Hello,

We test navigation software for lunar missions in a dark hall filled with fine, abrasive moon-soil simulant. We need a small four-wheeled scout rover with a raised stereo camera and a probe that measures how hard the soil is. Please design it for 20 a year, at about €3,000 each without our camera and vision computer.

Driving: at least 0.35 m/s, and up a 15° slope of loose soil. All four wheels must stay on the ground when one stands 120 mm above the other three. The body should pass over 90 mm stones.

Size: it travels in a crate that is 550 mm inside in every direction. One person lifts it, so 10 kg at most, ready to drive. On top we want to carry another 2.5 kg of instruments, fixed with M4 screws.

Seeing: our stereo camera (124 x 29 x 26 mm, two M4 holes 95 mm apart in its back) must sit at least 380 mm above the floor, with the middle of its view meeting the ground 1.5 to 2.5 m ahead. The rover brings its own light. Our vision computer is a 100 x 79 mm board with holes on 86 x 48 mm; it takes 9 to 19 V and 15 W.

Probing: push with 30 N, stop there by itself, and reach at least 35 mm deep. Raised, the probe must clear the ground by 60 mm. The wheels must not leave the ground while it pushes.

Power: 1.5 hours of mixed work at about 40 W. Changing the main battery should take under five minutes, with our instruments left in place. One button must cut all drives while the vision computer keeps running.

The dust gets into everything, so please keep it out of the electronics and the wheel bearings. Our own technicians do the repairs, with hand tools.

Regards,
Test hall manager

**Design reasoning**

### What the hall asks of the chassis

At the limits, 10 kg of rover and 2.5 kg of instruments weigh 123 N, or 31 N a wheel. On 15° of loose soil, with a rolling drag of 0.2 assumed, each 128 mm wheel needs 123 × (0.26 + 0.19) × 0.064 / 4 = 0.89 N·m. The probe's 30 N acts upward on the tail, so the suspension must not give under it.

### Four wheels down, and a tail that stays put

| Layout | Result |
|---|---|
| Rigid chassis | One wheel hangs in the air on the 120 mm step |
| Four sprung wheels | The step works each spring by 30 mm, so the rate must stay under 31 / 30 ≈ 1 N/mm. The probe takes 17 N off each rear wheel, and the tail rises 17 mm: half the required depth |
| Two rockers, bevel differential | Does not give, but its shaft crosses the body at pivot height, through the electronics |
| **Two rockers, cross bar** | Does not give; a flat bar lies close under the lid |

The bar wins. Each rocker swings ±14°, so with a 305 mm wheelbase one wheel can stand 305 × sin 28° = 143 mm above the others. Rubber stops beside the bar end the swing.

### Mast and probe at the rear

A probe through the middle would push under the centre of mass, but it would pierce the sealed boxes and take the instruments' place. It goes behind the mast, 261 mm behind the pivots. With the axles even about the pivots, the mast (198 behind) and the lead screw (234) would both hang outside the wheelbase. I set the wheels back by 63 mm: the axles stand 89.5 ahead and 215.5 behind.

The centre of mass should lie about 185 mm behind the front axle. The rear wheels then lift at 85 × 185 / 350 = 45 N, an estimate to be tested. The probe stops at 30 N.

### Pivots and differential

The push puts about 30 × 261 / (2 × 45) = 87 N into each link, at the end of a 45 mm lever. From this alone, the bar's bronze bush sees 174 N on 10 × 10 mm, 1.7 MPa on average. The links pull 8 mm above its middle, so its edges see several times that.

If one side carries the whole rover, its pivot takes 123 N at the wheels' plane, 91 mm outside the middle of the frame wall. The wall alone would bend, so a folded mount holds the pivot sleeve's outer end, 43 mm further out. It takes 123 × 91 / 43 = 260 N, and 61 × 152 / 43 = 216 N more if those wheels skid sideways at half their load: about 480 N.

### Wheels that run in dust

A 12 V planetary gearmotor gives 1 N·m at 60 rpm, against 0.89 needed on average; 60 rpm on 128 mm tyres is 0.40 m/s, or about 0.37 at the pack's 11.1 V. Its drivers are limited to 1.5 A, so four stalled wheels draw 6 A of the pack's 8 A.

In the worst case above, with no force in the links, the front wheel carries 123 × 215.5 / 305 = 87 N. Skidding sideways at half that puts 43 × 64 = 2.8 N·m of tilt into the hub. On the gearbox shaft, the small gearbox would have to bear it. Instead the hub is a bell on two sealed 40 × 52 × 7 bearings, 19 mm apart, one each side of the tyre's middle. The harder pressed one sees about 147 + 44 = 190 N, against 3.4 kN. A felt ring guards them.

The bracket that hangs the drive under its beam carries 9.4 N·m at its bend: 9,400 / (48 × 3² / 6) = 130 MPa, against about 205 at the yield of its 3 mm stainless steel.

### Pushing 30 N and stopping

A belt would need a brake to hold the probe; a Tr8 × 2 screw locks itself. It needs 30 × 2 / (2π × 0.3) = 32 N·mm. The stepper, held down to 0.25 A, has about 0.4 × 0.25 / 1.2 = 83 N·mm at standstill. The carriage runs 140 mm on two 8 mm rods. With 110, the raised probe would clear only 71 mm, too little for the 90 mm stones; 30 more make it 101. The stepper's 250 mm screw is cut to 230 for this. The probe slides in its own bushes and presses on a load cell, which therefore sees no side load.

### Power and sealing

The main pack holds 5.8 × 11.1 = 64 Wh: 1.6 h even if it fed all 40 W. The vision computer and camera have their own 39 Wh pack, which lasts 39 / 18 = 2.2 h, so the power button cannot switch them off.

The main pack leaves through the floor, because the top belongs to the instruments. Lid, deck and hatch close on 4 mm foam, squeezed to 2.8 mm by solid stops. Instrument screws enter closed nuts. Leads pass through split grommets, plugs and all; the rear wheels' leads lie in the beams' slots, with slack loops at the pivots.

### Twenty a year decides the processes

A simple mould at perhaps €5,000 adds €250 to each of a year's rovers, for one piece. So nothing is moulded to order.

| Pieces | Material | Process |
|---|---|---|
| Frame, deck, lid, pivot mounts | aluminium 5052-H32, 2 mm | laser, bent (not the lid), painted |
| Rocker levers, cross channel | aluminium 5052-H32 | laser, bent, anodised |
| Differential bar, slide plate | aluminium 6061-T6 | laser |
| Motor brackets | stainless steel 304, 3 mm | laser, bent |
| Beams, mast | aluminium 6063-T6 slotted profile | sawn, drilled; beams also milled |
| Hubs, motor housings, pivot sleeves, spacers | aluminium 6061-T6 | turned |
| Pivot axles, bar pin, probe | stainless steel 303 | turned |
| Guide rods | hardened shaft steel | cut, faced |
| Electronics box, battery box, hatch, strap | ASA | filament printed |
| Hood, computer carrier, mast foot, neck, head bar, slide brackets, carriage, cell plate | PETG | filament printed |
| Rims, motor caps | PA12 | sintered from powder |
| Gaskets, felt rings | foam, felt | cut from sheet |
| Camera window | acrylic | laser |
| Two circuit boards | FR4 | etched, assembled |

Bought: gearmotors, bearings, model-truck tyres, lead-screw stepper, load cell, rod ends, single-board computer, radio, packs and MR16 lamps.

### Assembly and service

The frame gets its pivots first, then the finished rockers, the electronics box, the bar and the battery box. Wiring comes before lid and deck; then mast, slide, head and wheels. Five screws free a rim. With its set screw undone, the hub comes off with its bearings. Two screws and one plug free the battery.

### Check against the brief

| Target | Verdict |
|---|---|
| 20 a year | Met: no piece needs a mould |
| €3,000 | Not costed; parts and labour must be priced before release. Served by printing, sheet and profile, brushed gearmotors, standard tyres and lamps |
| 550 mm crate | Met: about 460 × 450 × 460, cables included |
| 10 kg | Not shown: 8.7 kg was estimated, but the drawn sizes give about 4.1 kg of metal pieces, 1.7 of plastic and boards, and 4.2 of bought parts and leads: 10.0. Lighten the steel motor brackets, 0.7 kg together, and weigh the first one |
| 2.5 kg of instruments, M4 | Met: nine M4 nuts; 2.8 kg midway between the frame's lips bends the deck with 27 × 145 / 4 / (35 × 2² / 6) = 42 MPa, against a yield of at least 160 |
| 0.35 m/s | Met at the pack's 11.1 V: 0.37; on a nearly empty pack to be tested, but 9 V gives only 0.40 × 9 / 12 = 0.30. The software must therefore call for a fresh pack at 10.5 V, where the same sum gives 0.35 with nothing to spare; driving must show whether that is early enough |
| 15° slope | Missed at the rated torque: 0.89 against 1 N·m is only the average. The rear wheels carry about 60% even on the level, and more uphill, so they need at least 0.89 × 2 × 0.6 = 1.07. A stronger gearmotor must be chosen, or this one shown to bear the overload; then the climb and its grip are to be tested |
| One wheel 120 mm up | Met: 143 |
| 90 mm stones | Met by the body itself and behind it: 103 below the hatch screws and 101 below the raised probe, which leaves a little for tyres that squash and sink. Missed towards its sides: the motors and their leads hang lower. The motors have no cheap cure: can the hall accept that such stones pass only under the middle? |
| Camera height and view | Met: lenses at about 425 mm, 12° down, 2.0 m ahead |
| Own light | Met: two 4.5 W spots |
| Your computer and camera fit | Met: posts on 86 × 48 mm, M4 holes 95 apart, 11.1 V within 9 to 19 |
| 30 N, stops by itself | Met in force; the stop is to be tested. If the software alone made it and failed, the stepper could push 60 N running, or up to 95 N from rest if the screw is well greased, enough to lift the rear wheels. So a comparator on the load cell's amplified signal blocks the stepper's downward steps without software. It is set above 30 N and below the force at which the rear wheels are found to lift. Upward steps stay free, or the self-locking screw would leave the probe stuck in the soil |
| 35 mm deep, 60 mm clear | Met: 39 and 101 on level ground |
| Wheels stay down | Estimated 45 N against 30; to be tested |
| 1.5 h at 40 W | Met by calculation: 1.6; if changed at 10.5 V, the main pack need give only (40 − 18) × 1.5 = 33 of its 64 Wh; whether it does so before it falls to that voltage is to be tested |
| Battery change in five minutes | To be tested |
| One button, computer stays on | Met: it cuts the main pack, which feeds all drives; the computer has its own |
| Dust kept out | To be tested; missed at the vision computer, whose hood is open at the rear and over the fan. The hood must be closed and sealed; how the 15 W then get out has to be worked out |
| Repairs with hand tools | Met for wheels, hubs and battery. Not shown for the slide: its bushes are bonded in, so a complete spare carriage is needed, and its exchange must be tried |

Still open: the guide rods are bare and the screw's lower bearing faces up into the dust, so the slide will wear first; it needs bellows and a shield over that bearing. The wheels have no brakes; whether gear drag holds the rover on 15° must be tried. So that it cannot run into anyone, relays on the controller board drop out with the power and short the motors' windings, which should leave a slow creep at most, to be tried on the same slope; if it rolls faster, brakes must be added. The rocker levers pass their mounts with under 2 mm to spare; whether the bends' tolerances use that up has to be worked out. The software must also keep the wheels still unless the probe is up.

The model below still has the open hood, and must not be released with it.

design.py (build123d, millimetres) builds the pieces and their assembly, and ends with product, the parts list, where each made piece names the folder of its shop programs. Its other words: bodies: what moves as one, the first standing still; joins: how the copies of a body hold; joints: a tree, each at 0 in the pose drawn; holds_by: the pair that keeps a setting, or hand, or load; lifted: off the floor for this move; stops: copies that meet at the end of a range; loops: pins that close a linkage; couples: gears, screws, belts and cables; followers: pushed along until they touch; rolls: how it runs on the floor; cables: drawn only; order: each copy with the way it comes from, and how far; show: about six seconds of the product at work; along: threaded on before the wire is fixed; digs: goes into the ground; carries: the load of its use; yearly: how many are made in a year; spec: the ratings, loads, sizes and flows of such a product; drives: what moves each axis; tools: tool points with their payload; unit: two parts of one bought reducer or screw; tolerances: datums, sizes and fits that matter, by piece. Part 1 of 4:

FILE: design.py
"""Four-wheel lunar scout rover: rocker suspension with a cross-bar differential, a camera mast and a soil probe on a screw slide.
X is forward, Y left, Z up; the origin lies on the floor under the rocker pivots."""

import math
from functools import cache

from build123d import *


SIDES = (1, -1)  # left, right
UP, DOWN, FORE, AFT = (0, 0, 1), (0, 0, -1), (1, 0, 0), (-1, 0, 0)
LOW = (Align.CENTER, Align.CENTER, Align.MIN)
HIGH = (Align.CENTER, Align.CENTER, Align.MAX)

# Fasteners
CLEAR = {3: 3.4, 4: 4.5, 5: 5.5, 6: 6.2}
PITCH = {3: 0.5, 4: 0.7, 5: 0.8, 6: 1, 8: 1.25}
BUTTON = {3: (5.7, 1.65, 2), 4: (7.6, 2.2, 2.5), 5: (9.5, 2.75, 3), 6: (10.5, 3.3, 4)}  # ISO 7380: head, height, key
LOCK_NUT = {5: (8, 4.7, 6.2), 8: (13, 6.8, 9.2)}  # ISO 7040: flats, hexagon, height
TAPPING = {2.2: (4.2, 1.8, 1.7), 2.9: (5.5, 2.4, 2.3)}  # head, height, pilot hole
CLINCH_HOLE, BLIND_NUT_HOLE, RIVET_NUT_HOLE, RIVET_NUT_HEAD, INSERT_HOLE, INSERT_DEPTH = 5.4, 6.4, 6, 0.5, 5, 9
GROMMET_HOLE, GROMMET_WEB, GROMMET_GRIP = 16, 1.5, 3.6  # the hole passes a network plug or a motor's; the split grommet follows
PUSH_FIT = 0.3  # in a printed hole

# Axes
TYRE_D, TYRE_W = 128, 70
AXLE_Z = TYRE_D / 2
WHEELBASE, TRACK, SET_BACK = 305, 358, 63  # the wheels' middle lies behind the pivots, toward the mast
PIVOT_Z, ROCK = 152, 14
LEVER_ARM, LINK_L, LINK_Y = 45, 75, 119
PROBE_UP, PROBE_DOWN, LEAD = 76, 64, 2
PROBE_FORCE = 30  # N at which the load cell stops the slide; the rear wheels would lift at about 45
SPARE_PAYLOAD = 2.8

# Rim, and the model-truck tyre that it takes (2.8 inch bead), from the tyre's middle plane
TREAD, CROWN, CROWN_R, SHOULDER_R, LIP_R, MOUTH_D, TYRE_WALL, TREAD_PITCHES = 2.5, 1.5, 315, 13, 4, 85, 2.5, 24
BLOCK_ROWS, BLOCK_L, BLOCK_W, LUG_FROM, LUG_L, TIE_BAR = (-18, -9, 0, 9, 18), 11, 7, 24, 9, 0.4
SEAT_D, BEAD_IN, BEAD_OUT, BEAD_H = 71, 19.5, 22, 3
RIM_WALL, RIM_FACE_D, RIM_CONE_D, RIM_WEB = 3, 45, 61, 3
FOAM_D, FOAM_T = 116, 40

# Wheel drive, outward from the gearbox's face
MOTOR_Y = 193
TYRE_Z = TRACK / 2 - MOTOR_Y
MOTOR_D, GEARBOX_L, CAN_L, ENCODER_L, MOTOR_PCD, BOSS_D, SHAFT_D, SHAFT_L, SHAFT_FLAT = 32, 35, 42, 9, 26, 18, 8, 20, 3
MOTOR_PLUG = (14, 4.5, 3)  # PH, six ways
BEARING_61808, BEARING_688, PRESS, SLIP = (40, 52, 7), (8, 16, 5), 0.01, 0.02  # both with rubber seals
BEARING_SPAN, SPACER_BORE = 19, 48  # one wheel bearing on each side of the tyre's middle plane
BEARING_ZS = [TYRE_Z + way * BEARING_SPAN / 2 - BEARING_61808[2] / 2 for way in SIDES]
SPACER_L = BEARING_SPAN - BEARING_61808[2]
HOUSING_D, HOUSING_BORE, HOUSING_SHOULDER_D, NOSE_L, HOUSING_END = 38, 32.4, 43, 5, -62
FLANGE_D, FLANGE_Z, FLANGE_T, FLANGE_PCD = 58, -53, 6, 50
SEAL_Z, SEAL_ROOT, SEAL_W = -59, 35.8, 2.2  # groove for an O-ring 35 x 1.5
CAP_D, CAP_END, CAP_WALL = 42, -97, 3
HUB_D, HUB_BACK, HUB_FACE, HUB_SPIGOT_D, HUB_END, HUB_PCD, HUB_SCREWS = 40, 12, 24, 24, 31, 33, 5
HUB_BORE_END, HUB_TAP, SET_SCREW_Z = 22, 8.2, 17
BELL_D, BELL_KNEE, BELL_BACK_D, BELL_FLOOR, BELL_FLOOR_D, BELL_SHOULDER_D = 57, 4, 48, 8, 42, 49  # the hub reaches over the housing's nose
FELT_D, FELT_T, FELT_SQUEEZE = 54, 4, 0.4
BELL_MOUTH = BEARING_ZS[1] - 1 - FELT_T
BRACKET_T, BRACKET_R, BRACKET_W, BRACKET_SHIFT, BRACKET_EYE, BRACKET_STAGGER = 3, 3, 48, 27, 32, 12
BRACKET_PIN, BRACKET_PIN_SPAN = (3, 10), 36  # spring pins set the wheelbase and the toe

# Rocker
PROFILE, BEAM_L, BEAM_Y = 20, 300, 174  # slotted profile 20 x 40, slot 6
SLOT_W, SLOT_MOUTH, SLOT_LIP, SLOT_ROOM, SLOT_KNEE, SLOT_DEPTH, CORE_HOLE = 6.2, 8, 1.6, 11, 3.4, 6.1, 4.2
BEAM_IN = BEAM_Y - PROFILE
HEAD_POCKET_D, HEAD_POCKET, COVER_X, COVER_L = 11.5, 4, -27, 50
LEVER_T, LEVER_R, LEVER_BEND, LEVER_KNEE, LEVER_BELOW = 3, 4, 70, 14, 11
LEVER_FOOT, LEVER_WAIST, LEVER_NECK, LEVER_SCREW_X, LEVER_EYE, LEVER_EYE_AT = 60, 44, 18, 21, 13, 12.5
BALL_D, BALL_W, EYE_D, EYE_W, SHANK_W = 11, 10, 18, 6.4, 8
AXLE_D, COLLAR_D, COLLAR_Y, AXLE_END, AXLE_TAP, AXLE_RELIEF = 12, 22, 142, 74, 11, (6.2, 2.5)
AXLE_FLATS, AXLE_FLAT_L = 19, 7  # a spanner holds the axle here against its screw and its nut
SLEEVE_D, SLEEVE_FLANGE_D, SLEEVE_FLANGE_T, SLEEVE_PCD, SLEEVE_BORE = 20, 38, 6, 29, 14

# Body
SHEET, SHEET_R = 2, 2
DECK_Z, FLOOR_Z, BODY_W, NOSE_X, TAIL_X, NOSE_R, TAIL_R = 200, 110, 183, 123, -187, 23, 33
SKIRT_PLAY = 0.5  # a side, for the bends' scatter and the paint; the side screws spring the frame's tall walls out to the skirts
FRAME_Y, FRAME_TOP, FRAME_FRONT = BODY_W / 2 - SHEET - SKIRT_PLAY, DECK_Z - SHEET, 55
FRAME_REAR, FRAME_IN, BOX_Z = TAIL_X + TAIL_R, FRAME_Y - SHEET, FLOOR_Z + SHEET
LIP_EDGE, LIP_SCREW_Y = 72.5, 78.5
SEAM_X, EAR_X, EAR_Y, SEAM_GAP = -30, -19.5, 72.5, 0.5
LID_SCREW_XS, EAR_SCREW_X, SIDE_SCREW_XS, SIDE_SCREW_Z = (36, -13), -26, (-143, -51), 184
NOSE_SCREWS, TAIL_SCREWS = ((105, 80), (115, 33)), ((-162, 78), (-179, 40), (-168, 31))
DECK_HOLE_X, DECK_HOLE_D, DECK_SLOT = -70, 20, (-130, 31, 20, 8)  # each has a grommet whose skin closes round the leads
DECK_LEADS = {"network": (3, -4, 4), "serial": (0, 5, 4), "camera": (-4, -3, 4.5)}  # in the round hole: x, y, diameter
MAST_LEADS = {"lamps": (5.6, 1.6, SIDES), "stepper": (1.8, 3.2, (0,)), "home": (-1.6, 1.2, SIDES), "cell": (-5, 3, (0,))}  # in the left slot: x, diameter, poles
CAMERA_LEAD_X = -3  # in the right slot
GRID_X, GRID_Y, GRID_PITCH = -64, 45, (18, 15)  # a closed nut under each hole takes the payload's screw
MOUNT_Y, MOUNT_REAR, MOUNT_KNEE, MOUNT_LOW, MOUNT_TOP, MOUNT_ROOF, MOUNT_SWEEP = 132, -37, 25, 123, 168, 56, 55
MOUNT_SCREW_XS, MOUNT_SCREW_ZS = (-26, 37), (132, 178)
MOUNT_FOOT, MOUNT_SCREW_HOLE = FRAME_Y + RIVET_NUT_HEAD, 5  # the holes let the mount centre itself on the sleeve
WINDOW_X, WINDOW_FROM, WINDOW_TO = -20, 5, 31
LEAD_XS, LEAD_Z = (17, -9), 180
BOX_Y, BOX_WALL, NOSE_LEAN, GASKET_T, GASKET_W, GASKET_GAP, PILLAR_D, STOP_D = 72, 3, 12, 4, 8, 2.8, 10, 9
BOX_RIM, BOX_FLOOR, BOARD_Z = FRAME_TOP - GASKET_GAP, BOX_Z + BOX_WALL, 121
BOX_SCREWS, BAY_SCREWS = ((-20, 62), (30, 62)), ((-145, 62), (-46, 62))
BAY_FRONT, TAIL_KNEE, TAIL_TUCK = -36, 155, 15
BAY_LIP = 1.2  # stands round the deck's gasket
PASS_YS, PASS_Z = (24, 0, -24), 165  # grommets between the two boxes
CHANNEL_W, CHANNEL_L, CHANNEL_Z, CHANNEL_PLAY, CHANNEL_SCREW_Y, STOP_Y = 38, 194, 180, 0.4, 80, 89
BAR_T, BAR_W, BAR_END_W, BAR_TAPER, BAR_Z = 6, 26, 13, 70, 185
BAR_BORE, BAR_BUSH_L, BAR_BUSH_FLANGE = 16, 10, (22, 3)  # sintered bronze bush: 8 MPa at its edges under the full payload
PIN_D, PIN_COLLAR_D, PIN_PILOT_D, PIN_PILOT_L, PIN_PLAY = 10, 18, 7, 1.8, 0.2
PIN_WASHER, CHANNEL_WASHER = (4.3, 12, 1), (4.3, 16, 2)  # the thick one backs the channel under the pin's collar, and keeps the two screws' tips 1.2 apart
ANTENNA_X, ANTENNA_Y, ANTENNA_TOP = -16, 54, 305
SWITCH_Y, PANEL_Z, SWITCH_D, SWITCH_L = 57, 178, 16, 24  # beside the slide
SPANNER_Y, SPANNER_SLOT = 77.5, (56, 8)
EYE_Z, PANE_D, PANE_T, LENS_HOLE, EYE_DEPTH, EYE_PITCH = 158, 20, 1.5, 16, 17, 24  # front camera
PCB_T, CONTROLLER, CONTROLLER_X, PAYLOAD, PAYLOAD_X, BOARD_EDGE = 1.6, (62, 110), 7, (48, 100), -65, 4
MOTOR_PLUGS = [(11.5, 47), (-11.5, 47), (11.5, -47), (-11.5, -47)]  # on the controller
CONTROLLER_PLUGS = {"supply": (-25, 22), "payload": (-25, -22), "computer": (25, 8)}
PLUG_PITCH = {"PH": 2, "XH": 2.5, "VH": 3.96}  # JST series
PAYLOAD_PLUGS = {"stepper": (-19, 33, "XH"), "lamps": (-19, 21, "VH"), "home": (-19, 12, "PH"), "cell": (-19, 0, "PH"),
                 "serial": (-19, -33, "XH"), "supply": (-8, -45, "XH")}  # no two are alike in both series and ways, so each lead fits its own socket only
PI, PI_X, PI_Y, PI_HOLES = (56, 85), 73, 22, [(x, y) for x in (-24.5, 24.5) for y in (-19, 39)]  # Raspberry Pi: holes on 49 x 58; set to the left, for its plugs
RADIO, SMA = (18, 9, 30), (6.35, 8, 0.706)  # USB Wi-Fi adapter and its RP-SMA socket, 1/4-36
PACK, PACK_X, STRAP_W, STRAP_T, STRAP_Y, PAD_Y = (57, 70, 39), -128, 16, 4, 49, 24
HATCH, HATCH_HOLE, HATCH_RIM, HATCH_SEAL, HATCH_PLAY = (76, 110, 4), (62, 75), 16, 6, 0.4  # the pack comes out below, on its hatch
HATCH_Z = BOX_Z - GASKET_GAP
STRAP_Z = HATCH_Z + PACK[2] + GASKET_GAP

# Hood and second computer
HOOD_REAR, HOOD_BROW, HOOD_FRONT, HOOD_H, HOOD_CHIN, HOOD_W, HOOD_TOP_W, HOOD_R, HOOD_WALL = -4, 78, 110, 41, 14, 116, 102, 7, 2.4
FAN_X, FAN_D, FAN_T = 53, 38, 10
LUG_Y, LUG_W, LUG_H, HOOD_LUG_X, CARRIER_LUG_X, HOOD_SCREW = 64, 13, 8, 24, 8, (102, 49)
PLUG_TAIL, USB_GRIP, CAMERA_GRIP, RJ45_GRIP, BARREL_GRIP = 6, (15, 7.5, 24), (12, 6.4, 22), (12, 9, 12), (9, 9, 20)
USB_A, USB_C, RJ45, BARREL = (12, 4.5, 8), (8.3, 2.5, 6), (11.7, 7, 12), (5.5, 5.5, 9)  # what a plug puts into its socket
SOCKETS = [(USB_A, 17, 11), (USB_A, -1, 5), (RJ45, -21, 6), (BARREL, 33.5, 6)]  # y and height over the board
PI_SOCKETS = [(RJ45, -18, 7), (USB_A, 0, 5), (USB_A, 18, 5)]  # x and height over the board: network, service, radio
COMPUTER, COMPUTER_X, COMPUTER_Z, COMPUTER_HOLES, SINK_TOP = (79, 100), 41, 8, (48, 86), 18

# Mast and head
MAST_X, MAST_LOW, MAST_TOP, CHEEK = -198, 182, 390, 4
MAST_FRONT, MAST_REAR, SLEEVE_Y = MAST_X + PROFILE / 2, MAST_X - PROFILE / 2, PROFILE + CHEEK
CHEEK_IN = PROFILE + 0.1  # the side screws draw the cheeks onto the mast
MAST_PIN, MAST_PIN_PROUD = (4, 30), 3  # two spring pins set the mast in its foot and the slide on the mast
TRAY_FRONT, TRAY_H, TRAY_WALL, TRAY_BACK, TRAY_FLOOR, TRAY_SEAT = -92, 53, 2, 5, 7, 3
TRAY_HOLE_ZS, TRAY_SLOT_XS, TIE_XS, TIE_W, TIE_T, TIE_PULL = (246, 230, 214), (-178, -143, -108), (-177, -127), 3.6, 1.2, 0.2
TRAY_SCREW_XS, TRAY_SCREW_Y, TRAY_BACK_SCREWS = (-165, -105), 13, ((10, 227), (-10, 240))
SPARE_PACK, SPARE_PLAY = (84, 43, 47), 0.5  # it stands 1 above the tray, so that the ties bear on it
SPARE_PACK_X = TRAY_FRONT - TRAY_WALL - SPARE_PLAY - SPARE_PACK[0] / 2
NECK_LOW, NECK_SCREW_ZS, NECK_WALL, NECK_NOSE, NECK_SCREW_Y = 324, (335, 353), 3, 24, 12
HEAD_X, HEAD_Z, HEAD_TILT = -154, 431, 12
HEAD_BAR_H, HEAD_BAR_T, LAMP_Y, HOLDER, HOLDER_PROUD, HOLDER_LIP = 21, 6, 103, (32, 30, 16), 3, (5, 2)
LAMP_D, LAMP_L, LAMP_BASE_D, LAMP_SEAT, SOCKET_D, SOCKET_L, LAMP_PINS = 50, 39, 18, -5, 17, 10, 5.33  # MR16, GU5.3
CLAMP_Z = LAMP_SEAT - 3.5
STEREO, STEREO_HOLES, STEREO_EYES, STEREO_PLUG_Y = (124, 29, 26), 95, (-47.5, -11, 12, 47.5), -35
STEREO_SEAM, STEREO_COVER, STEREO_COVER_Z = 19, (18, 4), 9

# Probe slide; x from the lead screw's axis
SCREW_X, SCREW_D, SCREW_L = -234, 8, 230  # Tr8 x 2
STEPPER, STEPPER_L, STEPPER_HOLES, STEPPER_PILOT, STEPPER_Z = 42.3, 38, 31, 22, 385  # NEMA 17
PLATE_T, PLATE_W, SLIDE_LOW = 5, 54, 150
SLIDE_BACK, SLIDE_Y, SLIDE_WALL, CHEEK_Y, CHEEK_X = MAST_REAR - PLATE_T - SCREW_X, 33, 4, 27, 8
TOP_T, TOP_NOSE, TOP_DROP, FOOT_T, FOOT_RISE = 17, -26, 48, 16, 72  # the foot hangs below the mast's end
TOP_GUSSET, FOOT_GUSSET = 4, 9
SLIDE_SCREW_ZS = (344, 212)
ROD_X, ROD_Y, ROD_D, ROD_SEAT = -9, 23, 8, 12
BUSH_D, BUSH_L = 15, 24  # LM8UU
CARRIAGE_Z, CARRIAGE_H, CARRIAGE_ROOF, NUT_SINK = 234, 58, 12, 5
CARRIAGE, CARRIAGE_LUG = ((11, 13, 2), (-3, SLIDE_Y, 3), (-24, SLIDE_Y, 8), (-38, 14, 8)), ((-37.5, -34.5), (11, 14), 5)
NUT_D, NUT_FLANGE, NUT_T, NUT_PCD, NUT_L = 10.2, 22, 3.5, 16, 15  # Tr8 flange nut
PROBE_X, PROBE_D, PROBE_RING_Z = -27, 8, 216
PROBE_TIP, CONE_L, PROBE_EDGE = 25, 6, 0.5  # 39 into the soil, and 101 over it when raised
PROBE_BUSH, PROBE_FLOAT, PROBE_EYE = (10, 15), 0.4, (15, 3)  # length and flange of its two bushes; a low eye closes the foot's notch
CLIP_GROOVE, CLIP_T, CLIP_LUG, CLIP_BELOW = (7.6, 0.9), 0.8, 3.2, 4  # DIN 471
CELL_D, CELL_H, CELL_BUTTON, CELL_SLOT = 16, 7, (4, 1.5), 3
CELL_PLATE, CELL_SCREW_Y, CELL_SCREW_SINK = (17, 36, 7), 12.5, 3
HOME_PITCH, HOME_W, HOME_T, HOME_FREE = 13, 18.5, 5.3, 7.2
HOME_TRIP, HOME_PRESS, HOME_STROKE = 0.8, 1.5, 2.1  # mm of the plunger: where it switches, at the carriage's stop, and in all
CARRIAGE_TOP = CARRIAGE_Z + CARRIAGE_H
CELL_Z = CARRIAGE_TOP - CELL_PLATE[2]
PROBE_TOP = CELL_Z - CELL_H
CLIP_Z = PROBE_TOP - CLIP_BELOW
PROBE_BUSH_ZS = (CLIP_Z - PROBE_FLOAT - 1, CARRIAGE_Z + 1.4)  # the flanges' seats
ROD_LOW, ROD_TOP = SLIDE_LOW + FOOT_T - ROD_SEAT, STEPPER_Z - TOP_T + ROD_SEAT
END_BEARING_Z = STEPPER_Z - SCREW_L + 1
HOME_Z = CARRIAGE_TOP + PROBE_UP - HOME_PRESS + HOME_FREE


def sin(angle):
    return math.sin(math.radians(angle))


def cos(angle):
    return math.cos(math.radians(angle))


def tan(angle):
    return math.tan(math.radians(angle))


def both(*points):
    """Each point on the left, then on the right."""
    return [(x, side * y) for x, y in points for side in SIDES]


def ring(diameter, count, start=0):
    return [(diameter / 2 * cos(start + 360 * k / count), diameter / 2 * sin(start + 360 * k / count)) for k in range(count)]


def corners(size, x=0, inset=0):
    return both((x + size[0] / 2 - inset, size[1] / 2 - inset), (x - size[0] / 2 + inset, size[1] / 2 - inset))


def seat(point, way, along=None):
    """The place of a fastener whose head looks that way."""
    return Plane(point, x_dir=along, z_dir=way).location


def level(z):
    return Plane.XY.offset(z)


def flank(y):
    """The plane of (x, z) at that y; it looks toward -y."""
    return Plane.XZ.offset(-y)


def outline(*points):
    """A face through corners (x, y) or (x, y, radius)."""
    with BuildSketch() as shape:
        Polygon(*[p[:2] for p in points], align=None)
        for p in points:
            if len(p) > 2:
                fillet(shape.vertices().sort_by_distance((*p[:2], 0))[0], p[2])
    face = shape.face()
    return face if face.normal_at().Z > 0 else -face


def symmetric(*points):
    """The outline of these corners and their images across the x axis."""
    return outline(*points, *[(p[0], -p[1], *p[2:]) for p in reversed(points) if p[1]])


def turned(*points):
    """Revolves corners (r, z) about Z."""
    revolve(Plane.XZ * outline(*points), Axis.Z)


def rounds(plane, points, diameter, depth, mode=Mode.ADD):
    """Round bosses that stand on a plane."""
    with BuildSketch(plane) as circles:
        with Locations(*points):
            Circle(diameter / 2)
    extrude(circles.sketch, depth, mode=mode)


def holes(plane, points, diameter, depth):
    """Flat-bottomed holes that go down from a plane."""
    rounds(plane, points, diameter, -depth, Mode.SUBTRACT)


def grommet_holes(inside, points, wall):
    """From a printed wall's inner face, which is sunk to the grommet's groove."""
    holes(inside, points, GROMMET_HOLE, wall)
    holes(inside, points, GROMMET_HOLE + 6, wall - GROMMET_WEB)


def block(xs, ys, zs, mode=Mode.ADD):
    with Locations(tuple(sum(span) / 2 for span in (xs, ys, zs))):
        Box(*[abs(b - a) for a, b in (xs, ys, zs)], mode=mode)


def fold(edge, width, angle, t=SHEET, r=SHEET_R):
    """Adds a bend to a sheet that lies under the plane and ends at its x axis; gives the plane of the next leg."""
    with BuildSketch(Plane(edge.from_local_coords((0, 0, -t / 2)), edge.x_dir, -edge.y_dir)) as section:
        Rectangle(width, t)
    revolve(section.sketch, Axis(edge.from_local_coords((0, 0, r)), edge.x_dir), angle)
    return Plane(edge.from_local_coords((0, r * sin(angle), r * (1 - cos(angle)))), edge.x_dir, edge.z_dir * cos(angle) - edge.y_dir * sin(angle))


def leg(plane, *points, t=SHEET):
    extrude(plane * outline(*points), -t)


def edge_at(point, outward, inside):
    """The plane for a fold: the sheet runs outward at that point and bends toward inside."""
    return Plane(point, Vector(outward).cross(Vector(inside)), inside)


def ahead(plane, distance, across=0):
    return Plane(plane.from_local_coords((across, distance, 0)), plane.x_dir, plane.z_dir)


def setback(angle, t=SHEET, r=SHEET_R):
    return (r + t) * tan(angle / 2)


# ---------------------------------------------------------------- wheels


def tyre_section(inset=0.0, crown=0.0):
    """Corners (r, z) of the carcass from one bead to the other, inset from its outside."""
    r, z = TYRE_D / 2 - TREAD + crown - inset, TYRE_W / 2 - inset
    half = [(MOUTH_D / 2 + 0.75 * inset, z, LIP_R - inset), (r + 0.3 - CROWN, z, SHOULDER_R - inset)]
    return [*half, (r + 0.3, 0, CROWN_R - inset), *[(a, -b, c) for a, b, c in reversed(half)]]


def make_tyre():
    seat_r, heel = SEAT_D / 2, SEAT_D / 2 + BEAD_H
    with BuildPart() as tread:
        with BuildSketch(Plane.YZ.offset(TYRE_D / 2 - SHOULDER_R)):
            for row, z in enumerate(BLOCK_ROWS):
                with Locations(((-1) ** row * BLOCK_L / 3, z)):
                    add(symmetric((BLOCK_L / 2, BLOCK_W / 4), (BLOCK_L / 3, BLOCK_W / 2), (-BLOCK_L / 2, BLOCK_W / 2)))
            with Locations(*both((-BLOCK_L / 3, LUG_FROM + LUG_L / 2))):
                Rectangle(LUG_L, LUG_L)
        extrude(amount=SHOULDER_R + 1)
        revolve(Plane.YZ * outline((heel, BEAD_OUT), *tyre_section(crown=TREAD), (heel, -BEAD_OUT)), Axis.Z, mode=Mode.INTERSECT)
    with BuildPart() as tyre:
        with Locations(*[(0, 0, z) for z in BLOCK_ROWS]):  # low ribs tie the blocks of each row
            Cylinder(TYRE_D, BLOCK_W)
        revolve(Plane.XZ * outline((heel, BEAD_OUT), *tyre_section(crown=TIE_BAR), (heel, -BEAD_OUT)), Axis.Z, mode=Mode.INTERSECT)
        turned((seat_r, BEAD_OUT), (heel, BEAD_OUT), *tyre_section(), (heel, -BEAD_OUT), (seat_r, -BEAD_OUT))
        with PolarLocations(0, TREAD_PITCHES):
            add(tread.part)
        room = outline((0, BEAD_IN), (heel + 1.1, BEAD_IN), *tyre_section(TYRE_WALL), (heel + 1.1, -BEAD_IN), (0, -BEAD_IN))
        revolve(Plane.XZ * room, Axis.Z, mode=Mode.SUBTRACT)
    return tyre.part


def make_foam_ring():
    with BuildPart() as foam:
        Cylinder(FOAM_D / 2, FOAM_T)
        Hole(SEAT_D / 2 - 1)
    return foam.part


def make_rim():
    seat_r, web = SEAT_D / 2, HUB_FACE - TYRE_Z
    bore, lip, face = seat_r - RIM_WALL, BEAD_OUT + 2, web + RIM_WEB
    with BuildPart() as rim:
        turned((HUB_SPIGOT_D / 2 + 0.15, web + 0.6), (HUB_SPIGOT_D / 2 + 0.15, face), (RIM_FACE_D / 2, face, 1.5), (RIM_CONE_D / 2, lip + 1, 2), (seat_r, lip),
               (seat_r + 1, BEAD_OUT + 1), (seat_r + 1, BEAD_OUT), (seat_r, BEAD_OUT), (seat_r, -BEAD_OUT), (seat_r + BEAD_H, -BEAD_OUT), (seat_r + BEAD_H, -lip), (bore, -lip),
               (bore, lip - RIM_WALL, 2), (RIM_CONE_D / 2 - 2, lip - 2, 2), (HUB_D / 2 + 0.6, web), (HUB_SPIGOT_D / 2 + 0.75, web))
        holes(level(face), ring(HUB_PCD, HUB_SCREWS, 180), CLEAR[4], RIM_WEB)
    return rim.part


def make_hub():
    """A bell that runs on the motor housing; the gear motor's shaft only turns it."""
    seat_r, shoulder, felt = (BEARING_61808[1] - PRESS) / 2, BEARING_ZS[0] + BEARING_61808[2], BELL_MOUTH + FELT_T
    with BuildPart() as hub:
        turned((0, BELL_FLOOR), (BELL_FLOOR_D / 2, BELL_FLOOR), (BELL_SHOULDER_D / 2, shoulder), (seat_r, shoulder), (seat_r, felt + 0.4), (seat_r + 0.4, felt),
               (FELT_D / 2, felt), (FELT_D / 2, BELL_MOUTH), (BELL_D / 2 - 0.4, BELL_MOUTH), (BELL_D / 2, BELL_MOUTH + 0.4), (BELL_D / 2, BELL_KNEE), (BELL_BACK_D / 2, HUB_BACK),
               (HUB_D / 2, HUB_BACK), (HUB_D / 2, HUB_FACE), (HUB_SPIGOT_D / 2, HUB_FACE), (HUB_SPIGOT_D / 2, HUB_END - 1), (HUB_SPIGOT_D / 2 - 1, HUB_END), (0, HUB_END))
        bore(Plane((0, 0, BELL_FLOOR), z_dir=DOWN), [(0, 0)], SHAFT_D, HUB_BORE_END - BELL_FLOOR, 0.4)
        bore(level(HUB_FACE), ring(HUB_PCD, HUB_SCREWS, 180), 4, HUB_TAP)
        side = Plane((HUB_D / 2, 0, SET_SCREW_Z), z_dir=FORE)  # set screw on the shaft's flat
        holes(side, [(0, 0)], 4, HUB_D / 2)
        holes(side, [(0, 0)], CLEAR[4], HUB_D / 5)
    return hub.part


def make_bearing_spacer():
    with BuildPart() as spacer:
        Cylinder(BEARING_61808[1] / 2 - 0.1, SPACER_L, align=LOW)
        Hole(SPACER_BORE / 2)
    return spacer.part


def bore(plane, points, diameter, depth, lead=0.0):
    """Blind holes, with a lead-in."""
    with Locations(*[plane.location * Pos(*p) for p in points]):
        if lead:
            CounterSinkHole(diameter / 2, diameter / 2 + lead, depth, 90)
        else:
            Hole(diameter / 2, depth)


def make_felt_ring():
    with BuildPart() as felt:
        Cylinder(FELT_D / 2, FELT_T, align=LOW)
        Hole((HOUSING_SHOULDER_D - FELT_SQUEEZE) / 2)
    return felt.part


def make_motor_housing():
    r, journal, collar, flange = HOUSING_D / 2, (BEARING_61808[0] - SLIP) / 2, HOUSING_SHOULDER_D / 2, FLANGE_Z + FLANGE_T
    with BuildPart() as housing:
        turned((BOSS_D / 2, 0), (BOSS_D / 2, NOSE_L), (journal - 0.8, NOSE_L), (journal, NOSE_L - 2), (journal, BEARING_ZS[1]), (collar - 0.3, BEARING_ZS[1]),
               (collar, BEARING_ZS[1] - 0.8), (collar, flange), (FLANGE_D / 2, flange),
               (FLANGE_D / 2, FLANGE_Z), (r, FLANGE_Z), (r, SEAL_Z + SEAL_W / 2), (SEAL_ROOT / 2, SEAL_Z + SEAL_W / 2), (SEAL_ROOT / 2, SEAL_Z - SEAL_W / 2),
               (r, SEAL_Z - SEAL_W / 2),
               (r, HOUSING_END + 0.6), (r - 0.6, HOUSING_END), (HOUSING_BORE / 2 + 0.5, HOUSING_END), (HOUSING_BORE / 2, HOUSING_END + 0.5), (HOUSING_BORE / 2, 0))
        holes(level(NOSE_L), ring(MOTOR_PCD, 4, 45), CLEAR[3], NOSE_L)
        holes(level(flange), ring(FLANGE_PCD, 6, 30), 4, FLANGE_T)
    return housing.part


def make_motor_cap():
    mouth, seat_r = FLANGE_Z - BRACKET_T, HOUSING_D / 2 + 0.1
    ears = ring(FLANGE_PCD, 3, 90)
    with BuildPart() as cap:
        with BuildSketch(level(mouth)):
            with PolarLocations(FLANGE_PCD / 2 - 2, 3, 90):
                SlotOverall(14, 10)
        extrude(amount=-CAP_WALL)
        turned((0, mouth), (CAP_D / 2, mouth), (CAP_D / 2, CAP_END, 4), (0, CAP_END))
        room = outline((0, mouth), (seat_r + 0.6, mouth), (seat_r, mouth - 1), (seat_r, HOUSING_END - 1), (CAP_D / 2 - CAP_WALL, HOUSING_END - 2),
                       (CAP_D / 2 - CAP_WALL, CAP_END + CAP_WALL, 1), (0, CAP_END + CAP_WALL))
        revolve(Plane.XZ * room, Axis.Z, mode=Mode.SUBTRACT)
        holes(level(mouth), ears, CLEAR[4], CAP_WALL)
        grommet_holes(level(CAP_END + CAP_WALL), [(0, 0)], CAP_WALL)
    return cap.part


BRACKET_TOP = PIVOT_Z - PROFILE / 2 - AXLE_Z
BRACKET_HOLES = [(BRACKET_SHIFT + k * BRACKET_STAGGER, BEAM_Y + k * PROFILE / 2 - MOTOR_Y) for k in SIDES]
BRACKET_PINS = [(BRACKET_SHIFT + k * BRACKET_PIN_SPAN / 2, BEAM_Y - MOTOR_Y) for k in SIDES]


def make_motor_bracket(hand=1):
    knee = BRACKET_TOP - BRACKET_T - BRACKET_R
    with BuildPart() as bracket:
        with BuildSketch(level(FLANGE_Z)):
            Circle(BRACKET_EYE)
            near, far = BRACKET_SHIFT - BRACKET_W / 2, BRACKET_SHIFT + BRACKET_W / 2
            add(outline((BRACKET_EYE * cos(-20), BRACKET_EYE * sin(-20)), (far, knee - 12), (far, knee), (near, knee), (near, knee - 12),
                        (BRACKET_EYE * cos(145), BRACKET_EYE * sin(145))))
            Circle(HOUSING_D / 2 + 0.15, mode=Mode.SUBTRACT)
        extrude(amount=-BRACKET_T)
        shelf = fold(edge_at((BRACKET_SHIFT, knee, FLANGE_Z), (0, 1, 0), UP), BRACKET_W, 90, BRACKET_T, BRACKET_R)
        reach = BEAM_Y + PROFILE - 1 - MOTOR_Y - FLANGE_Z - BRACKET_R
        leg(shelf, (-BRACKET_W / 2, 0), (BRACKET_W / 2, 0), (BRACKET_W / 2, reach, 4), (-BRACKET_W / 2, reach, 4), t=BRACKET_T)
        holes(level(FLANGE_Z), ring(FLANGE_PCD, 6, 30), CLEAR[4], BRACKET_T)
        holes(flank(BRACKET_TOP - BRACKET_T), BRACKET_HOLES, CLEAR[5], BRACKET_T)
        holes(flank(BRACKET_TOP - BRACKET_T), BRACKET_PINS, BRACKET_PIN[0], BRACKET_T)
        if hand < 0:
            mirror(about=Plane.YZ, mode=Mode.REPLACE)
    return bracket.part


def make_mirrored_motor_bracket():
    return make_motor_bracket(-1)


# ---------------------------------------------------------------- rockers and differential


def profile_corners():
    """Outside and middle void of the slotted profile, 40 along x and 20 along y."""
    half = PROFILE / 2
    floor = SLOT_ROOM / 2 - (SLOT_DEPTH - SLOT_KNEE)
    wall = [(SLOT_MOUTH / 2, 0), (SLOT_W / 2, (SLOT_MOUTH - SLOT_W) / 2), (SLOT_W / 2, SLOT_LIP), (SLOT_ROOM / 2, SLOT_LIP), (SLOT_ROOM / 2, SLOT_KNEE), (floor, SLOT_DEPTH)]
    slot = wall + [(-a, b) for a, b in reversed(wall)]
    side = [(PROFILE, -half + 1), *[(PROFILE - b, -a) for a, b in slot], (PROFILE, half - 1), (PROFILE - 1, half)]
    side += [(x + a, half - b) for x in (half, -half) for a, b in slot] + [(1 - PROFILE, half)]
    void = [(SLOT_DEPTH, floor), (SLOT_LIP + 1.2, SLOT_DEPTH), (SLOT_LIP + 1.2, half - 1.8)]
    void = void + [(-x, y) for x, y in reversed(void)]
    return side + [(-x, -y) for x, y in side], void + [(-x, -y) for x, y in void]


def profile(length):
    outside, void = profile_corners()
    extrude(outline(*outside), length)
    extrude(outline(*void), length, mode=Mode.SUBTRACT)
    holes(level(length), [(side * PROFILE / 2, 0) for side in SIDES], CORE_HOLE, length)


BEAM_PIVOT = BEAM_L / 2 + SET_BACK  # from the rear end
BEAM_PINS, BEAM_PIN_HOLE = [BEAM_L / 2 + way * (WHEELBASE / 2 - x) for way in SIDES for x, _ in BRACKET_PINS], BRACKET_PIN[0] + 0.2


def make_beam(hand=1):
    with BuildPart() as beam:
        profile(BEAM_L)
        holes(Plane((-PROFILE, 0, BEAM_PIVOT), z_dir=AFT), [(0, 0)], HEAD_POCKET_D, HEAD_POCKET)  # over the head of the axle's screw
        holes(flank(-PROFILE / 2), [(0, z) for z in BEAM_PINS], BEAM_PIN_HOLE, PROFILE / 2)  # in the underside, for the brackets' pins
        if hand < 0:
            mirror(about=Plane.XZ, mode=Mode.REPLACE)
    return beam.part


def make_mirrored_beam():
    return make_beam(-1)


def make_rocker_lever():
    """About the pivot; y = 0 lies against the beam."""
    mid_r = LEVER_R + LEVER_T / 2
    offset = BEAM_IN - LEVER_T - (LINK_Y - BALL_W / 2 - LEVER_T)
    slope = (offset - 2 * mid_r * (1 - cos(LEVER_BEND))) / sin(LEVER_BEND)
    tip = LEVER_ARM - LEVER_KNEE - 2 * mid_r * sin(LEVER_BEND) - slope * cos(LEVER_BEND)
    with BuildPart() as lever:
        leg(flank(-LEVER_T), (-LEVER_FOOT / 2, -LEVER_BELOW, 4), (LEVER_FOOT / 2, -LEVER_BELOW, 4), (LEVER_FOOT / 2, 3, 6), (LEVER_WAIST / 2, LEVER_KNEE),
            (-LEVER_WAIST / 2, LEVER_KNEE), (-LEVER_FOOT / 2, 3, 6), t=LEVER_T)
        ramp = fold(edge_at((0, -LEVER_T, LEVER_KNEE), UP, (0, -1, 0)), LEVER_WAIST, LEVER_BEND, LEVER_T, LEVER_R)
        leg(ramp, (-LEVER_WAIST / 2, 0), (LEVER_WAIST / 2, 0), (LEVER_NECK / 2, slope), (-LEVER_NECK / 2, slope), t=LEVER_T)
        top = fold(Plane(ramp.from_local_coords((0, slope, -LEVER_T)), -ramp.x_dir, -ramp.z_dir), LEVER_NECK, LEVER_BEND, LEVER_T, LEVER_R)
        leg(top, (-LEVER_NECK / 2, 0), (LEVER_NECK / 2, 0), (LEVER_NECK / 2, tip + 8, 7), (-LEVER_NECK / 2, tip + 8, 7), t=LEVER_T)
        holes(flank(-LEVER_T), [(0, 0)], CLEAR[6], LEVER_T)
        holes(flank(-LEVER_T), [(side * LEVER_SCREW_X, 0) for side in SIDES], CLEAR[5], LEVER_T)
        holes(ramp, [(0, LEVER_EYE_AT)], LEVER_EYE, LEVER_T)
        holes(top, [(0, tip)], 5.2, LEVER_T)
    return lever.part


AXLE_TOP, AXLE_SHOULDER = BEAM_IN - LEVER_T, FRAME_IN - 1.2  # 0.2 of end play over the bushes' flanges


def make_pivot_axle():
    """Along z, which is the rover's y."""
    r = AXLE_D / 2 - 0.02
    with BuildPart() as axle:
        turned((0, AXLE_END), (3.2, AXLE_END), (4, AXLE_END + 0.8), (4, AXLE_SHOULDER - AXLE_RELIEF[1]), (AXLE_RELIEF[0] / 2, AXLE_SHOULDER - AXLE_RELIEF[1]),
               (AXLE_RELIEF[0] / 2, AXLE_SHOULDER), (r - 0.4, AXLE_SHOULDER), (r, AXLE_SHOULDER + 0.4), (r, COLLAR_Y),
               (COLLAR_D / 2, COLLAR_Y), (COLLAR_D / 2, AXLE_TOP - 0.5), (COLLAR_D / 2 - 0.5, AXLE_TOP), (0, AXLE_TOP))
        bore(level(AXLE_TOP), [(0, 0)], 6, AXLE_TAP)
        for side in SIDES:
            block((side * AXLE_FLATS / 2, side * COLLAR_D), (-COLLAR_D, COLLAR_D), (AXLE_TOP - AXLE_FLAT_L, AXLE_TOP), Mode.SUBTRACT)
    return axle.part


def make_pivot_sleeve():
    """Along z, which is the rover's y. The frame holds its flange, and the pivot mount's reamed hole its outer end."""
    r, inner, end, back = SLEEVE_D / 2 - SLIP, SLEEVE_BORE / 2, COLLAR_Y - 1, FRAME_Y + SLEEVE_FLANGE_T
    with BuildPart() as sleeve:
        turned((inner + 0.4, FRAME_IN), (r - 0.4, FRAME_IN), (r, FRAME_IN + 0.4), (r, FRAME_Y), (SLEEVE_FLANGE_D / 2, FRAME_Y), (SLEEVE_FLANGE_D / 2, back), (r, back),
               (r, end - 0.6), (r - 0.6, end),
               (inner + 0.4, end), (inner, end - 0.4), (inner, FRAME_IN + 0.4))
        holes(level(back), ring(SLEEVE_PCD, 3, 90), 4, SLEEVE_FLANGE_T)
    return sleeve.part


def make_pivot_mount(side=1):
    """A box of one sheet: outer wall, sloping roof, square rear and swept front, with a foot on each."""
    inner, depth = MOUNT_Y - SHEET, MOUNT_Y - MOUNT_FOOT
    rear, front, top = MOUNT_REAR + setback(90), MOUNT_KNEE - setback(MOUNT_SWEEP), MOUNT_TOP - setback(MOUNT_ROOF)
    tall = top - 1 - MOUNT_LOW
    with BuildPart() as mount:
        leg(flank(inner), (rear, MOUNT_LOW), (front, MOUNT_LOW), (front, top), (rear, top))
        roof = fold(edge_at(((rear + front) / 2, inner, top), UP, (0, -1, 0)), front - rear - 2, MOUNT_ROOF)
        run, half, sweep = (depth - SHEET) / sin(MOUNT_ROOF) - setback(MOUNT_ROOF), (front - rear) / 2 - 1, sin(MOUNT_ROOF) / tan(MOUNT_SWEEP)
        leg(roof, (-half, 0), (half, 0), (half + 4, 2), (half + 2 + run * sweep, run), (-half - 5, run), (-half - 5, 2))
        left = WINDOW_X - (rear + front) / 2
        window = outline((left, WINDOW_FROM, 2), (half + WINDOW_FROM * sweep - 2, WINDOW_FROM, 2), (half + WINDOW_TO * sweep - 2, WINDOW_TO, 2), (left, WINDOW_TO, 2))
        extrude(roof * window, -SHEET, mode=Mode.SUBTRACT)
        for x, way, angle, screw_x in ((rear, -1, 90, MOUNT_SCREW_XS[0]), (front, 1, MOUNT_SWEEP, MOUNT_SCREW_XS[1])):
            wall = fold(edge_at((x, inner, MOUNT_LOW + tall / 2), (way, 0, 0), (0, -1, 0)), tall, angle)
            length = depth / sin(angle) - setback(angle) - setback(180 - angle)
            rise, up = length * sin(angle) / tan(MOUNT_ROOF), -way
            leg(wall, (-up * tall / 2, 0), (up * tall / 2, 0), (up * (tall / 2 + rise), length), (-up * tall / 2, length))
            foot = fold(ahead(wall, length, up * rise / 2), tall + rise, 180 - angle)
            reach = abs(foot.origin.X - screw_x) + 6
            leg(foot, (-(tall + rise) / 2, 0), ((tall + rise) / 2, 0), ((tall + rise) / 2, reach, 2), (-(tall + rise) / 2, reach, 2))
            holes(flank(MOUNT_FOOT), [(screw_x, z) for z in MOUNT_SCREW_ZS], RIVET_NUT_HOLE, SHEET)
        holes(flank(inner), [(0, PIVOT_Z)], SLEEVE_D, SHEET)
        if side < 0:
            mirror(about=Plane.XZ, mode=Mode.REPLACE)
    return mount.part


def make_right_pivot_mount():
    return make_pivot_mount(-1)


def make_differential_bar():
    with BuildPart() as bar:
        with BuildSketch():
            SlotCenterToCenter(2 * LINK_Y, BAR_END_W, rotation=90)
            add(symmetric((BAR_W / 2, 0, 60), (BAR_END_W / 2, BAR_TAPER), (-BAR_END_W / 2, BAR_TAPER), (-BAR_W / 2, 0, 60)))
        extrude(amount=BAR_T)
        holes(level(BAR_T), [(0, 0)], BAR_BORE, BAR_T)
        holes(level(BAR_T), both((0, LINK_Y)), 5, BAR_T)
    return bar.part


PIN_COLLAR_T = BAR_Z + BAR_T + BAR_BUSH_FLANGE[1] - BAR_BUSH_L - CHANNEL_Z - SHEET
PIN_L = PIN_COLLAR_T + BAR_BUSH_L + PIN_PLAY


def make_bar_pin():
    r = PIN_D / 2 - 0.02
    with BuildPart() as pin:
        turned((2, -PIN_PILOT_L), (PIN_PILOT_D / 2 - 0.3, -PIN_PILOT_L), (PIN_PILOT_D / 2, 0.3 - PIN_PILOT_L), (PIN_PILOT_D / 2, 0), (PIN_COLLAR_D / 2, 0),
               (PIN_COLLAR_D / 2, PIN_COLLAR_T), (r, PIN_COLLAR_T),
               (r, PIN_L - 0.4), (r - 0.4, PIN_L), (2, PIN_L))
    return pin.part


def make_cross_channel():
    """About the bar's pin, from its underside."""
    half, wall = CHANNEL_W / 2 - setback(90), BOX_RIM - CHANNEL_Z - setback(90)
    with BuildPart() as channel:
        block((-half, half), (-CHANNEL_L / 2, CHANNEL_L / 2), (0, SHEET))
        for way in SIDES:
            up = fold(edge_at((way * half, 0, SHEET), (way, 0, 0), UP), CHANNEL_L, 90)
            leg(up, (-CHANNEL_L / 2, 0), (CHANNEL_L / 2, 0), (CHANNEL_L / 2, wall, 1.5), (-CHANNEL_L / 2, wall, 1.5))
        holes(level(SHEET), [(0, 0)], PIN_PILOT_D + 0.2, SHEET)
        holes(level(SHEET), both((0, CHANNEL_SCREW_Y)), CLEAR[4], SHEET)
    return channel.part


# ---------------------------------------------------------------- body

LIP_SCREWS = both(*[(x, LIP_SCREW_Y) for x in (*LID_SCREW_XS, EAR_SCREW_X)])
HOOD_SCREWS, CARRIER_SCREWS = both((HOOD_LUG_X, LUG_Y), HOOD_SCREW), both((CARRIER_LUG_X, LUG_Y))
TRAY_SCREWS = both(*[(x, TRAY_SCREW_Y) for x in TRAY_SCREW_XS])
MOUNT_SCREWS = [(x, z) for x in MOUNT_SCREW_XS for z in MOUNT_SCREW_ZS]
SLEEVE_SCREWS = [(x, PIVOT_Z + z) for x, z in ring(SLEEVE_PCD, 3, 90)]
CONTROLLER_HOLES, PAYLOAD_HOLES = corners(CONTROLLER, 0, BOARD_EDGE), corners(PAYLOAD, 0, BOARD_EDGE)
PI_SCREWS, PACK_POSTS = [(PI_X + x, PI_Y + y) for x, y in PI_HOLES], both((PACK_X, STRAP_Y))
PI_FACE, PI_TOP = -PI[1] / 2 - 2, BOARD_Z + PCB_T
GRID = [(GRID_X + i * GRID_PITCH[0], GRID_Y + k * GRID_PITCH[1]) for i in (-1, 0, 1) for k in (-1, 0, 1)]


def shifted(points, dx):
    return [(x + dx, y) for x, y in points]


def make_frame():
    """A lipped channel that carries both pivots and both boxes."""
    length, middle, half = FRAME_FRONT - FRAME_REAR, (FRAME_FRONT + FRAME_REAR) / 2, FRAME_Y - setback(90)
    height, lip = FRAME_TOP - FLOOR_Z - 2 * setback(90), half - LIP_EDGE
    with BuildPart() as frame:
        block((FRAME_REAR, FRAME_FRONT), (-half, half), (FLOOR_Z, BOX_Z))
        for side in SIDES:
            wall = fold(edge_at((middle, side * half, BOX_Z), (0, side, 0), UP), length, 90)
            leg(wall, (-length / 2, 0), (length / 2, 0), (length / 2, height), (-length / 2, height))
            top = fold(ahead(wall, height), length, 90)
            leg(top, (-length / 2, 0), (length / 2, 0), (length / 2, lip, 3), (-length / 2, lip, 3))
        through = flank(-FRAME_Y), 2 * FRAME_Y
        for points, diameter in (([(0, PIVOT_Z)], SLEEVE_D + 0.2), (SLEEVE_SCREWS, CLEAR[4]), (MOUNT_SCREWS, MOUNT_SCREW_HOLE),
                                 ([(x, SIDE_SCREW_Z) for x in SIDE_SCREW_XS], CLINCH_HOLE), ([(x, LEAD_Z) for x in LEAD_XS], GROMMET_HOLE)):
            holes(through[0], points, diameter, through[1])
        holes(level(FRAME_TOP), LIP_SCREWS, CLINCH_HOLE, SHEET)
        holes(level(BOX_Z), both(*BOX_SCREWS, *BAY_SCREWS), CLEAR[4], SHEET)
        with BuildSketch(level(FLOOR_Z)):
            with Locations(((BOX_SCREWS[0][0] + BOX_SCREWS[1][0]) / 2, 0)):  # lightening window
                RectangleRounded(50, 90, 10)
            with Locations((PACK_X, 0)):  # round the battery's hatch
                RectangleRounded(HATCH[0] + 2, HATCH[1] + 2, 6)
            with Locations(*both((0, SPANNER_Y))):  # a spanner reaches the pivots' nuts from below
                SlotOverall(*SPANNER_SLOT)
        extrude(amount=SHEET, mode=Mode.SUBTRACT)
    return frame.part

def make_deck():
    half, end = BODY_W / 2 - setback(90), MOUNT_REAR - SEAM_GAP
    length, drop, seam, ear = end - FRAME_REAR, DECK_Z - setback(90) - BOX_Z, SEAM_X - SEAM_GAP, EAR_X - SEAM_GAP
    with BuildPart() as deck:
        with BuildSketch(level(FRAME_TOP)):
            add(symmetric((seam, EAR_Y), (ear, EAR_Y, 2), (ear, BODY_W / 2, 2), (end + SHEET, BODY_W / 2), (end + SHEET, half - 1), (end, half - 1), (end, half),
                          (FRAME_REAR, half),
                          (FRAME_REAR, half - 1), (FRAME_REAR - SHEET, half - 1), (FRAME_REAR - SHEET, 0)))
            add(tail_plan(FRAME_REAR - SHEET))
            with Locations((DECK_HOLE_X, 0)):
                Circle(DECK_HOLE_D / 2, mode=Mode.SUBTRACT)
            with Locations(*both(DECK_SLOT[:2])):
                SlotOverall(*DECK_SLOT[2:], mode=Mode.SUBTRACT)
            with Locations(*GRID):
                Circle(BLIND_NUT_HOLE / 2, mode=Mode.SUBTRACT)
        extrude(amount=SHEET)
        for side in SIDES:
            skirt = fold(edge_at((FRAME_REAR + length / 2, side * half, FRAME_TOP), (0, side, 0), DOWN), length, 90)
            leg(skirt, (-length / 2, 0), (length / 2, 0), (length / 2, drop, 3), (-length / 2, drop, 3))
        holes(flank(-BODY_W / 2), [(x, SIDE_SCREW_Z) for x in SIDE_SCREW_XS], CLEAR[4], BODY_W)
        holes(level(DECK_Z), both(*TAIL_SCREWS, (EAR_SCREW_X, LIP_SCREW_Y)), CLEAR[4], SHEET)
        holes(level(DECK_Z), TRAY_SCREWS, CLINCH_HOLE, SHEET)
    return deck.part


def tail_plan(front, inset=0.0, tuck=0.0):
    """The body's rounded rear, as far forward as front."""
    y, x = BODY_W / 2 - inset, TAIL_X + inset + tuck
    return symmetric((0, y), (x, y, TAIL_R - inset)) & symmetric((front, BODY_W), (2 * TAIL_X, BODY_W))


def make_lid():
    with BuildPart() as lid:
        extrude(level(FRAME_TOP) * symmetric((NOSE_X, BODY_W / 2, NOSE_R), (EAR_X, BODY_W / 2, 2), (EAR_X, EAR_Y - SEAM_GAP, 2), (SEAM_X, EAR_Y - SEAM_GAP, 1)), SHEET)
        holes(level(DECK_Z), both(*NOSE_SCREWS, *[(x, LIP_SCREW_Y) for x in LID_SCREW_XS]), CLEAR[4], SHEET)
        holes(level(DECK_Z), HOOD_SCREWS + CARRIER_SCREWS, CLINCH_HOLE, SHEET)
        holes(level(DECK_Z), both((ANTENNA_X, ANTENNA_Y)), 12.2, SHEET)
    return lid.part


def box_plan(inset=0.0, z=BOX_RIM):
    """The electronics box: narrow between the frame's lips, as wide as the lid ahead of them, its front leaning forward."""
    wide, step, front = BODY_W / 2 - 1 - inset, FRAME_FRONT + 1 + inset, NOSE_X - 1 - inset - (BOX_RIM - z) * tan(NOSE_LEAN)
    return symmetric((front, wide, NOSE_R - 1 - inset), (step, wide), (step, BOX_Y - inset), (SEAM_X + inset, BOX_Y - inset, max(6 - inset, 1)))


def box_body(inset, low):
    return Solid.make_loft([(level(z) * box_plan(inset, z)).outer_wire() for z in (low, BOX_RIM)], ruled=True)


EYE_PLANE = Plane((NOSE_X - 1 - (BOX_RIM - EYE_Z) * tan(NOSE_LEAN), 0, EYE_Z), (0, 1, 0), (cos(NOSE_LEAN), 0, -sin(NOSE_LEAN)))
EYE_SCREWS = [(side * EYE_PITCH / 2, 0) for side in SIDES]


def board_bosses(points, screw):
    rounds(level(BOX_FLOOR), points, 2.2 * screw + 0.6, BOARD_Z - BOX_FLOOR)
    holes(level(BOARD_Z), points, TAPPING[screw][2], BOARD_Z - BOX_Z - 1.6)


def floor_bosses(points):
    rounds(level(BOX_FLOOR), points, PILLAR_D, INSERT_DEPTH - 1)
    holes(level(BOX_Z + INSERT_DEPTH), points, INSERT_HOLE, INSERT_DEPTH)


def make_electronics_box():
    nose, rests = both(*NOSE_SCREWS), both((LINK_L, CHANNEL_SCREW_Y))
    with BuildPart() as box:
        add(box_body(0, BOX_Z))
        add(box_body(BOX_WALL, BOX_FLOOR), mode=Mode.SUBTRACT)
        with BuildSketch(level(BOX_Z), mode=Mode.PRIVATE) as pillars:
            for (x, y), turn in zip(nose + rests, (50, -50, 0, 0, 90, -90)):
                with Locations(Location((x + 5 * cos(turn), y + 5 * sin(turn)), turn)):
                    SlotCenterToCenter(10, PILLAR_D)
        add(extrude(pillars.sketch, BOX_RIM - BOX_Z, mode=Mode.PRIVATE) & box_body(1, BOX_Z + 1))
        rounds(level(BOX_RIM), nose, STOP_D, GASKET_GAP)  # these stop the lid at the gasket's squeeze
        rear, front = [LINK_L + way * (CHANNEL_W / 2 + CHANNEL_PLAY) for way in (-1, 1)]  # the channel is bedded in sealant here
        notch = outline((rear, CHANNEL_Z, SHEET_R + SHEET), (front, CHANNEL_Z, SHEET_R + SHEET), (front, DECK_Z), (rear, DECK_Z))
        extrude(flank(0) * notch, BODY_W, both=True, mode=Mode.SUBTRACT)
        holes(level(FRAME_TOP), nose, INSERT_HOLE, INSERT_DEPTH)
        holes(level(CHANNEL_Z), rests, INSERT_HOLE, INSERT_DEPTH)
        floor_bosses(both(*BOX_SCREWS))
        board_bosses(shifted(CONTROLLER_HOLES, CONTROLLER_X), 2.9)
        board_bosses(PI_SCREWS, 2.2)
        _, x, z = PI_SOCKETS[2]
        y = PI_Y + PI_FACE - RADIO[2]
        block((PI_X + x - 6, PI_X + x + 6), (y + 2, y + 6), (BOX_FLOOR, PI_TOP + z - RADIO[1] / 2))  # the radio rests here
        for side in SIDES:
            grommet_holes(Plane((0, side * (BOX_Y - BOX_WALL), LEAD_Z), FORE, (0, -side, 0)), [(x, 0) for x in LEAD_XS], BOX_WALL)
        grommet_holes(Plane.YZ.offset(SEAM_X + BOX_WALL), [(y, PASS_Z) for y in PASS_YS], BOX_WALL)
        rounds(EYE_PLANE.offset(-1), EYE_SCREWS, 6, 1 - EYE_DEPTH)
        holes(EYE_PLANE.offset(8 - EYE_DEPTH), EYE_SCREWS, TAPPING[2.2][2], 8)
        holes(EYE_PLANE.offset(1), [(0, 0)], LENS_HOLE, BOX_WALL + 2)
        holes(EYE_PLANE.offset(1), [(0, 0)], PANE_D + PUSH_FIT, PANE_T + 1)
    return box.part


def make_lid_gasket():
    with BuildPart() as gasket:
        with BuildSketch():
            add(box_plan())
            add(box_plan(GASKET_W), mode=Mode.SUBTRACT)
            with Locations(*[(LINK_L + way * (CHANNEL_W - SHEET) / 2, 0) for way in SIDES]):  # on the channel's walls
                Rectangle(GASKET_W, BODY_W - GASKET_W)
            add(box_plan(), mode=Mode.INTERSECT)
            for points, d in ((both(*NOSE_SCREWS, (HOOD_LUG_X, LUG_Y), (CARRIER_LUG_X, LUG_Y)), STOP_D + 0.6), (both((ANTENNA_X, ANTENNA_Y)), 17)):  # clear of stops and nuts
                with Locations(*points):
                    Circle(d / 2, mode=Mode.SUBTRACT)
        extrude(amount=GASKET_T)
    return gasket.part


def make_camera_window():
    with BuildPart() as pane:
        Cylinder(PANE_D / 2, PANE_T, align=LOW)
    return pane.part


def bay_body(inset, low):
    """The battery box: narrow inside the frame, and behind it the body's tail, tucked in below."""
    step = FRAME_REAR - 0.5 - inset
    side = outline((step, low), (step, FRAME_TOP), (TAIL_X + inset, FRAME_TOP), (TAIL_X + inset, TAIL_KNEE, 60 - inset),
                   (TAIL_X + inset + TAIL_TUCK * (TAIL_KNEE - low) / (TAIL_KNEE - BOX_Z), low))
    with BuildPart() as bay:
        extrude(level(low) * tail_plan(step, inset), FRAME_TOP - low)
        extrude(flank(0) * side, BODY_W, both=True, mode=Mode.INTERSECT)
        extrude(level(low) * symmetric((BAY_FRONT - inset, BOX_Y - inset, 6 - inset), (step, BOX_Y - inset)), FRAME_TOP - low)
    return bay.part


def bay_plan(inset):
    step = FRAME_REAR - 0.5 - inset
    with BuildSketch() as plan:
        add(tail_plan(step, inset))
        add(symmetric((BAY_FRONT - inset, BOX_Y - inset, max(6 - inset, 1)), (step, BOX_Y - inset)))
    return plan.face()
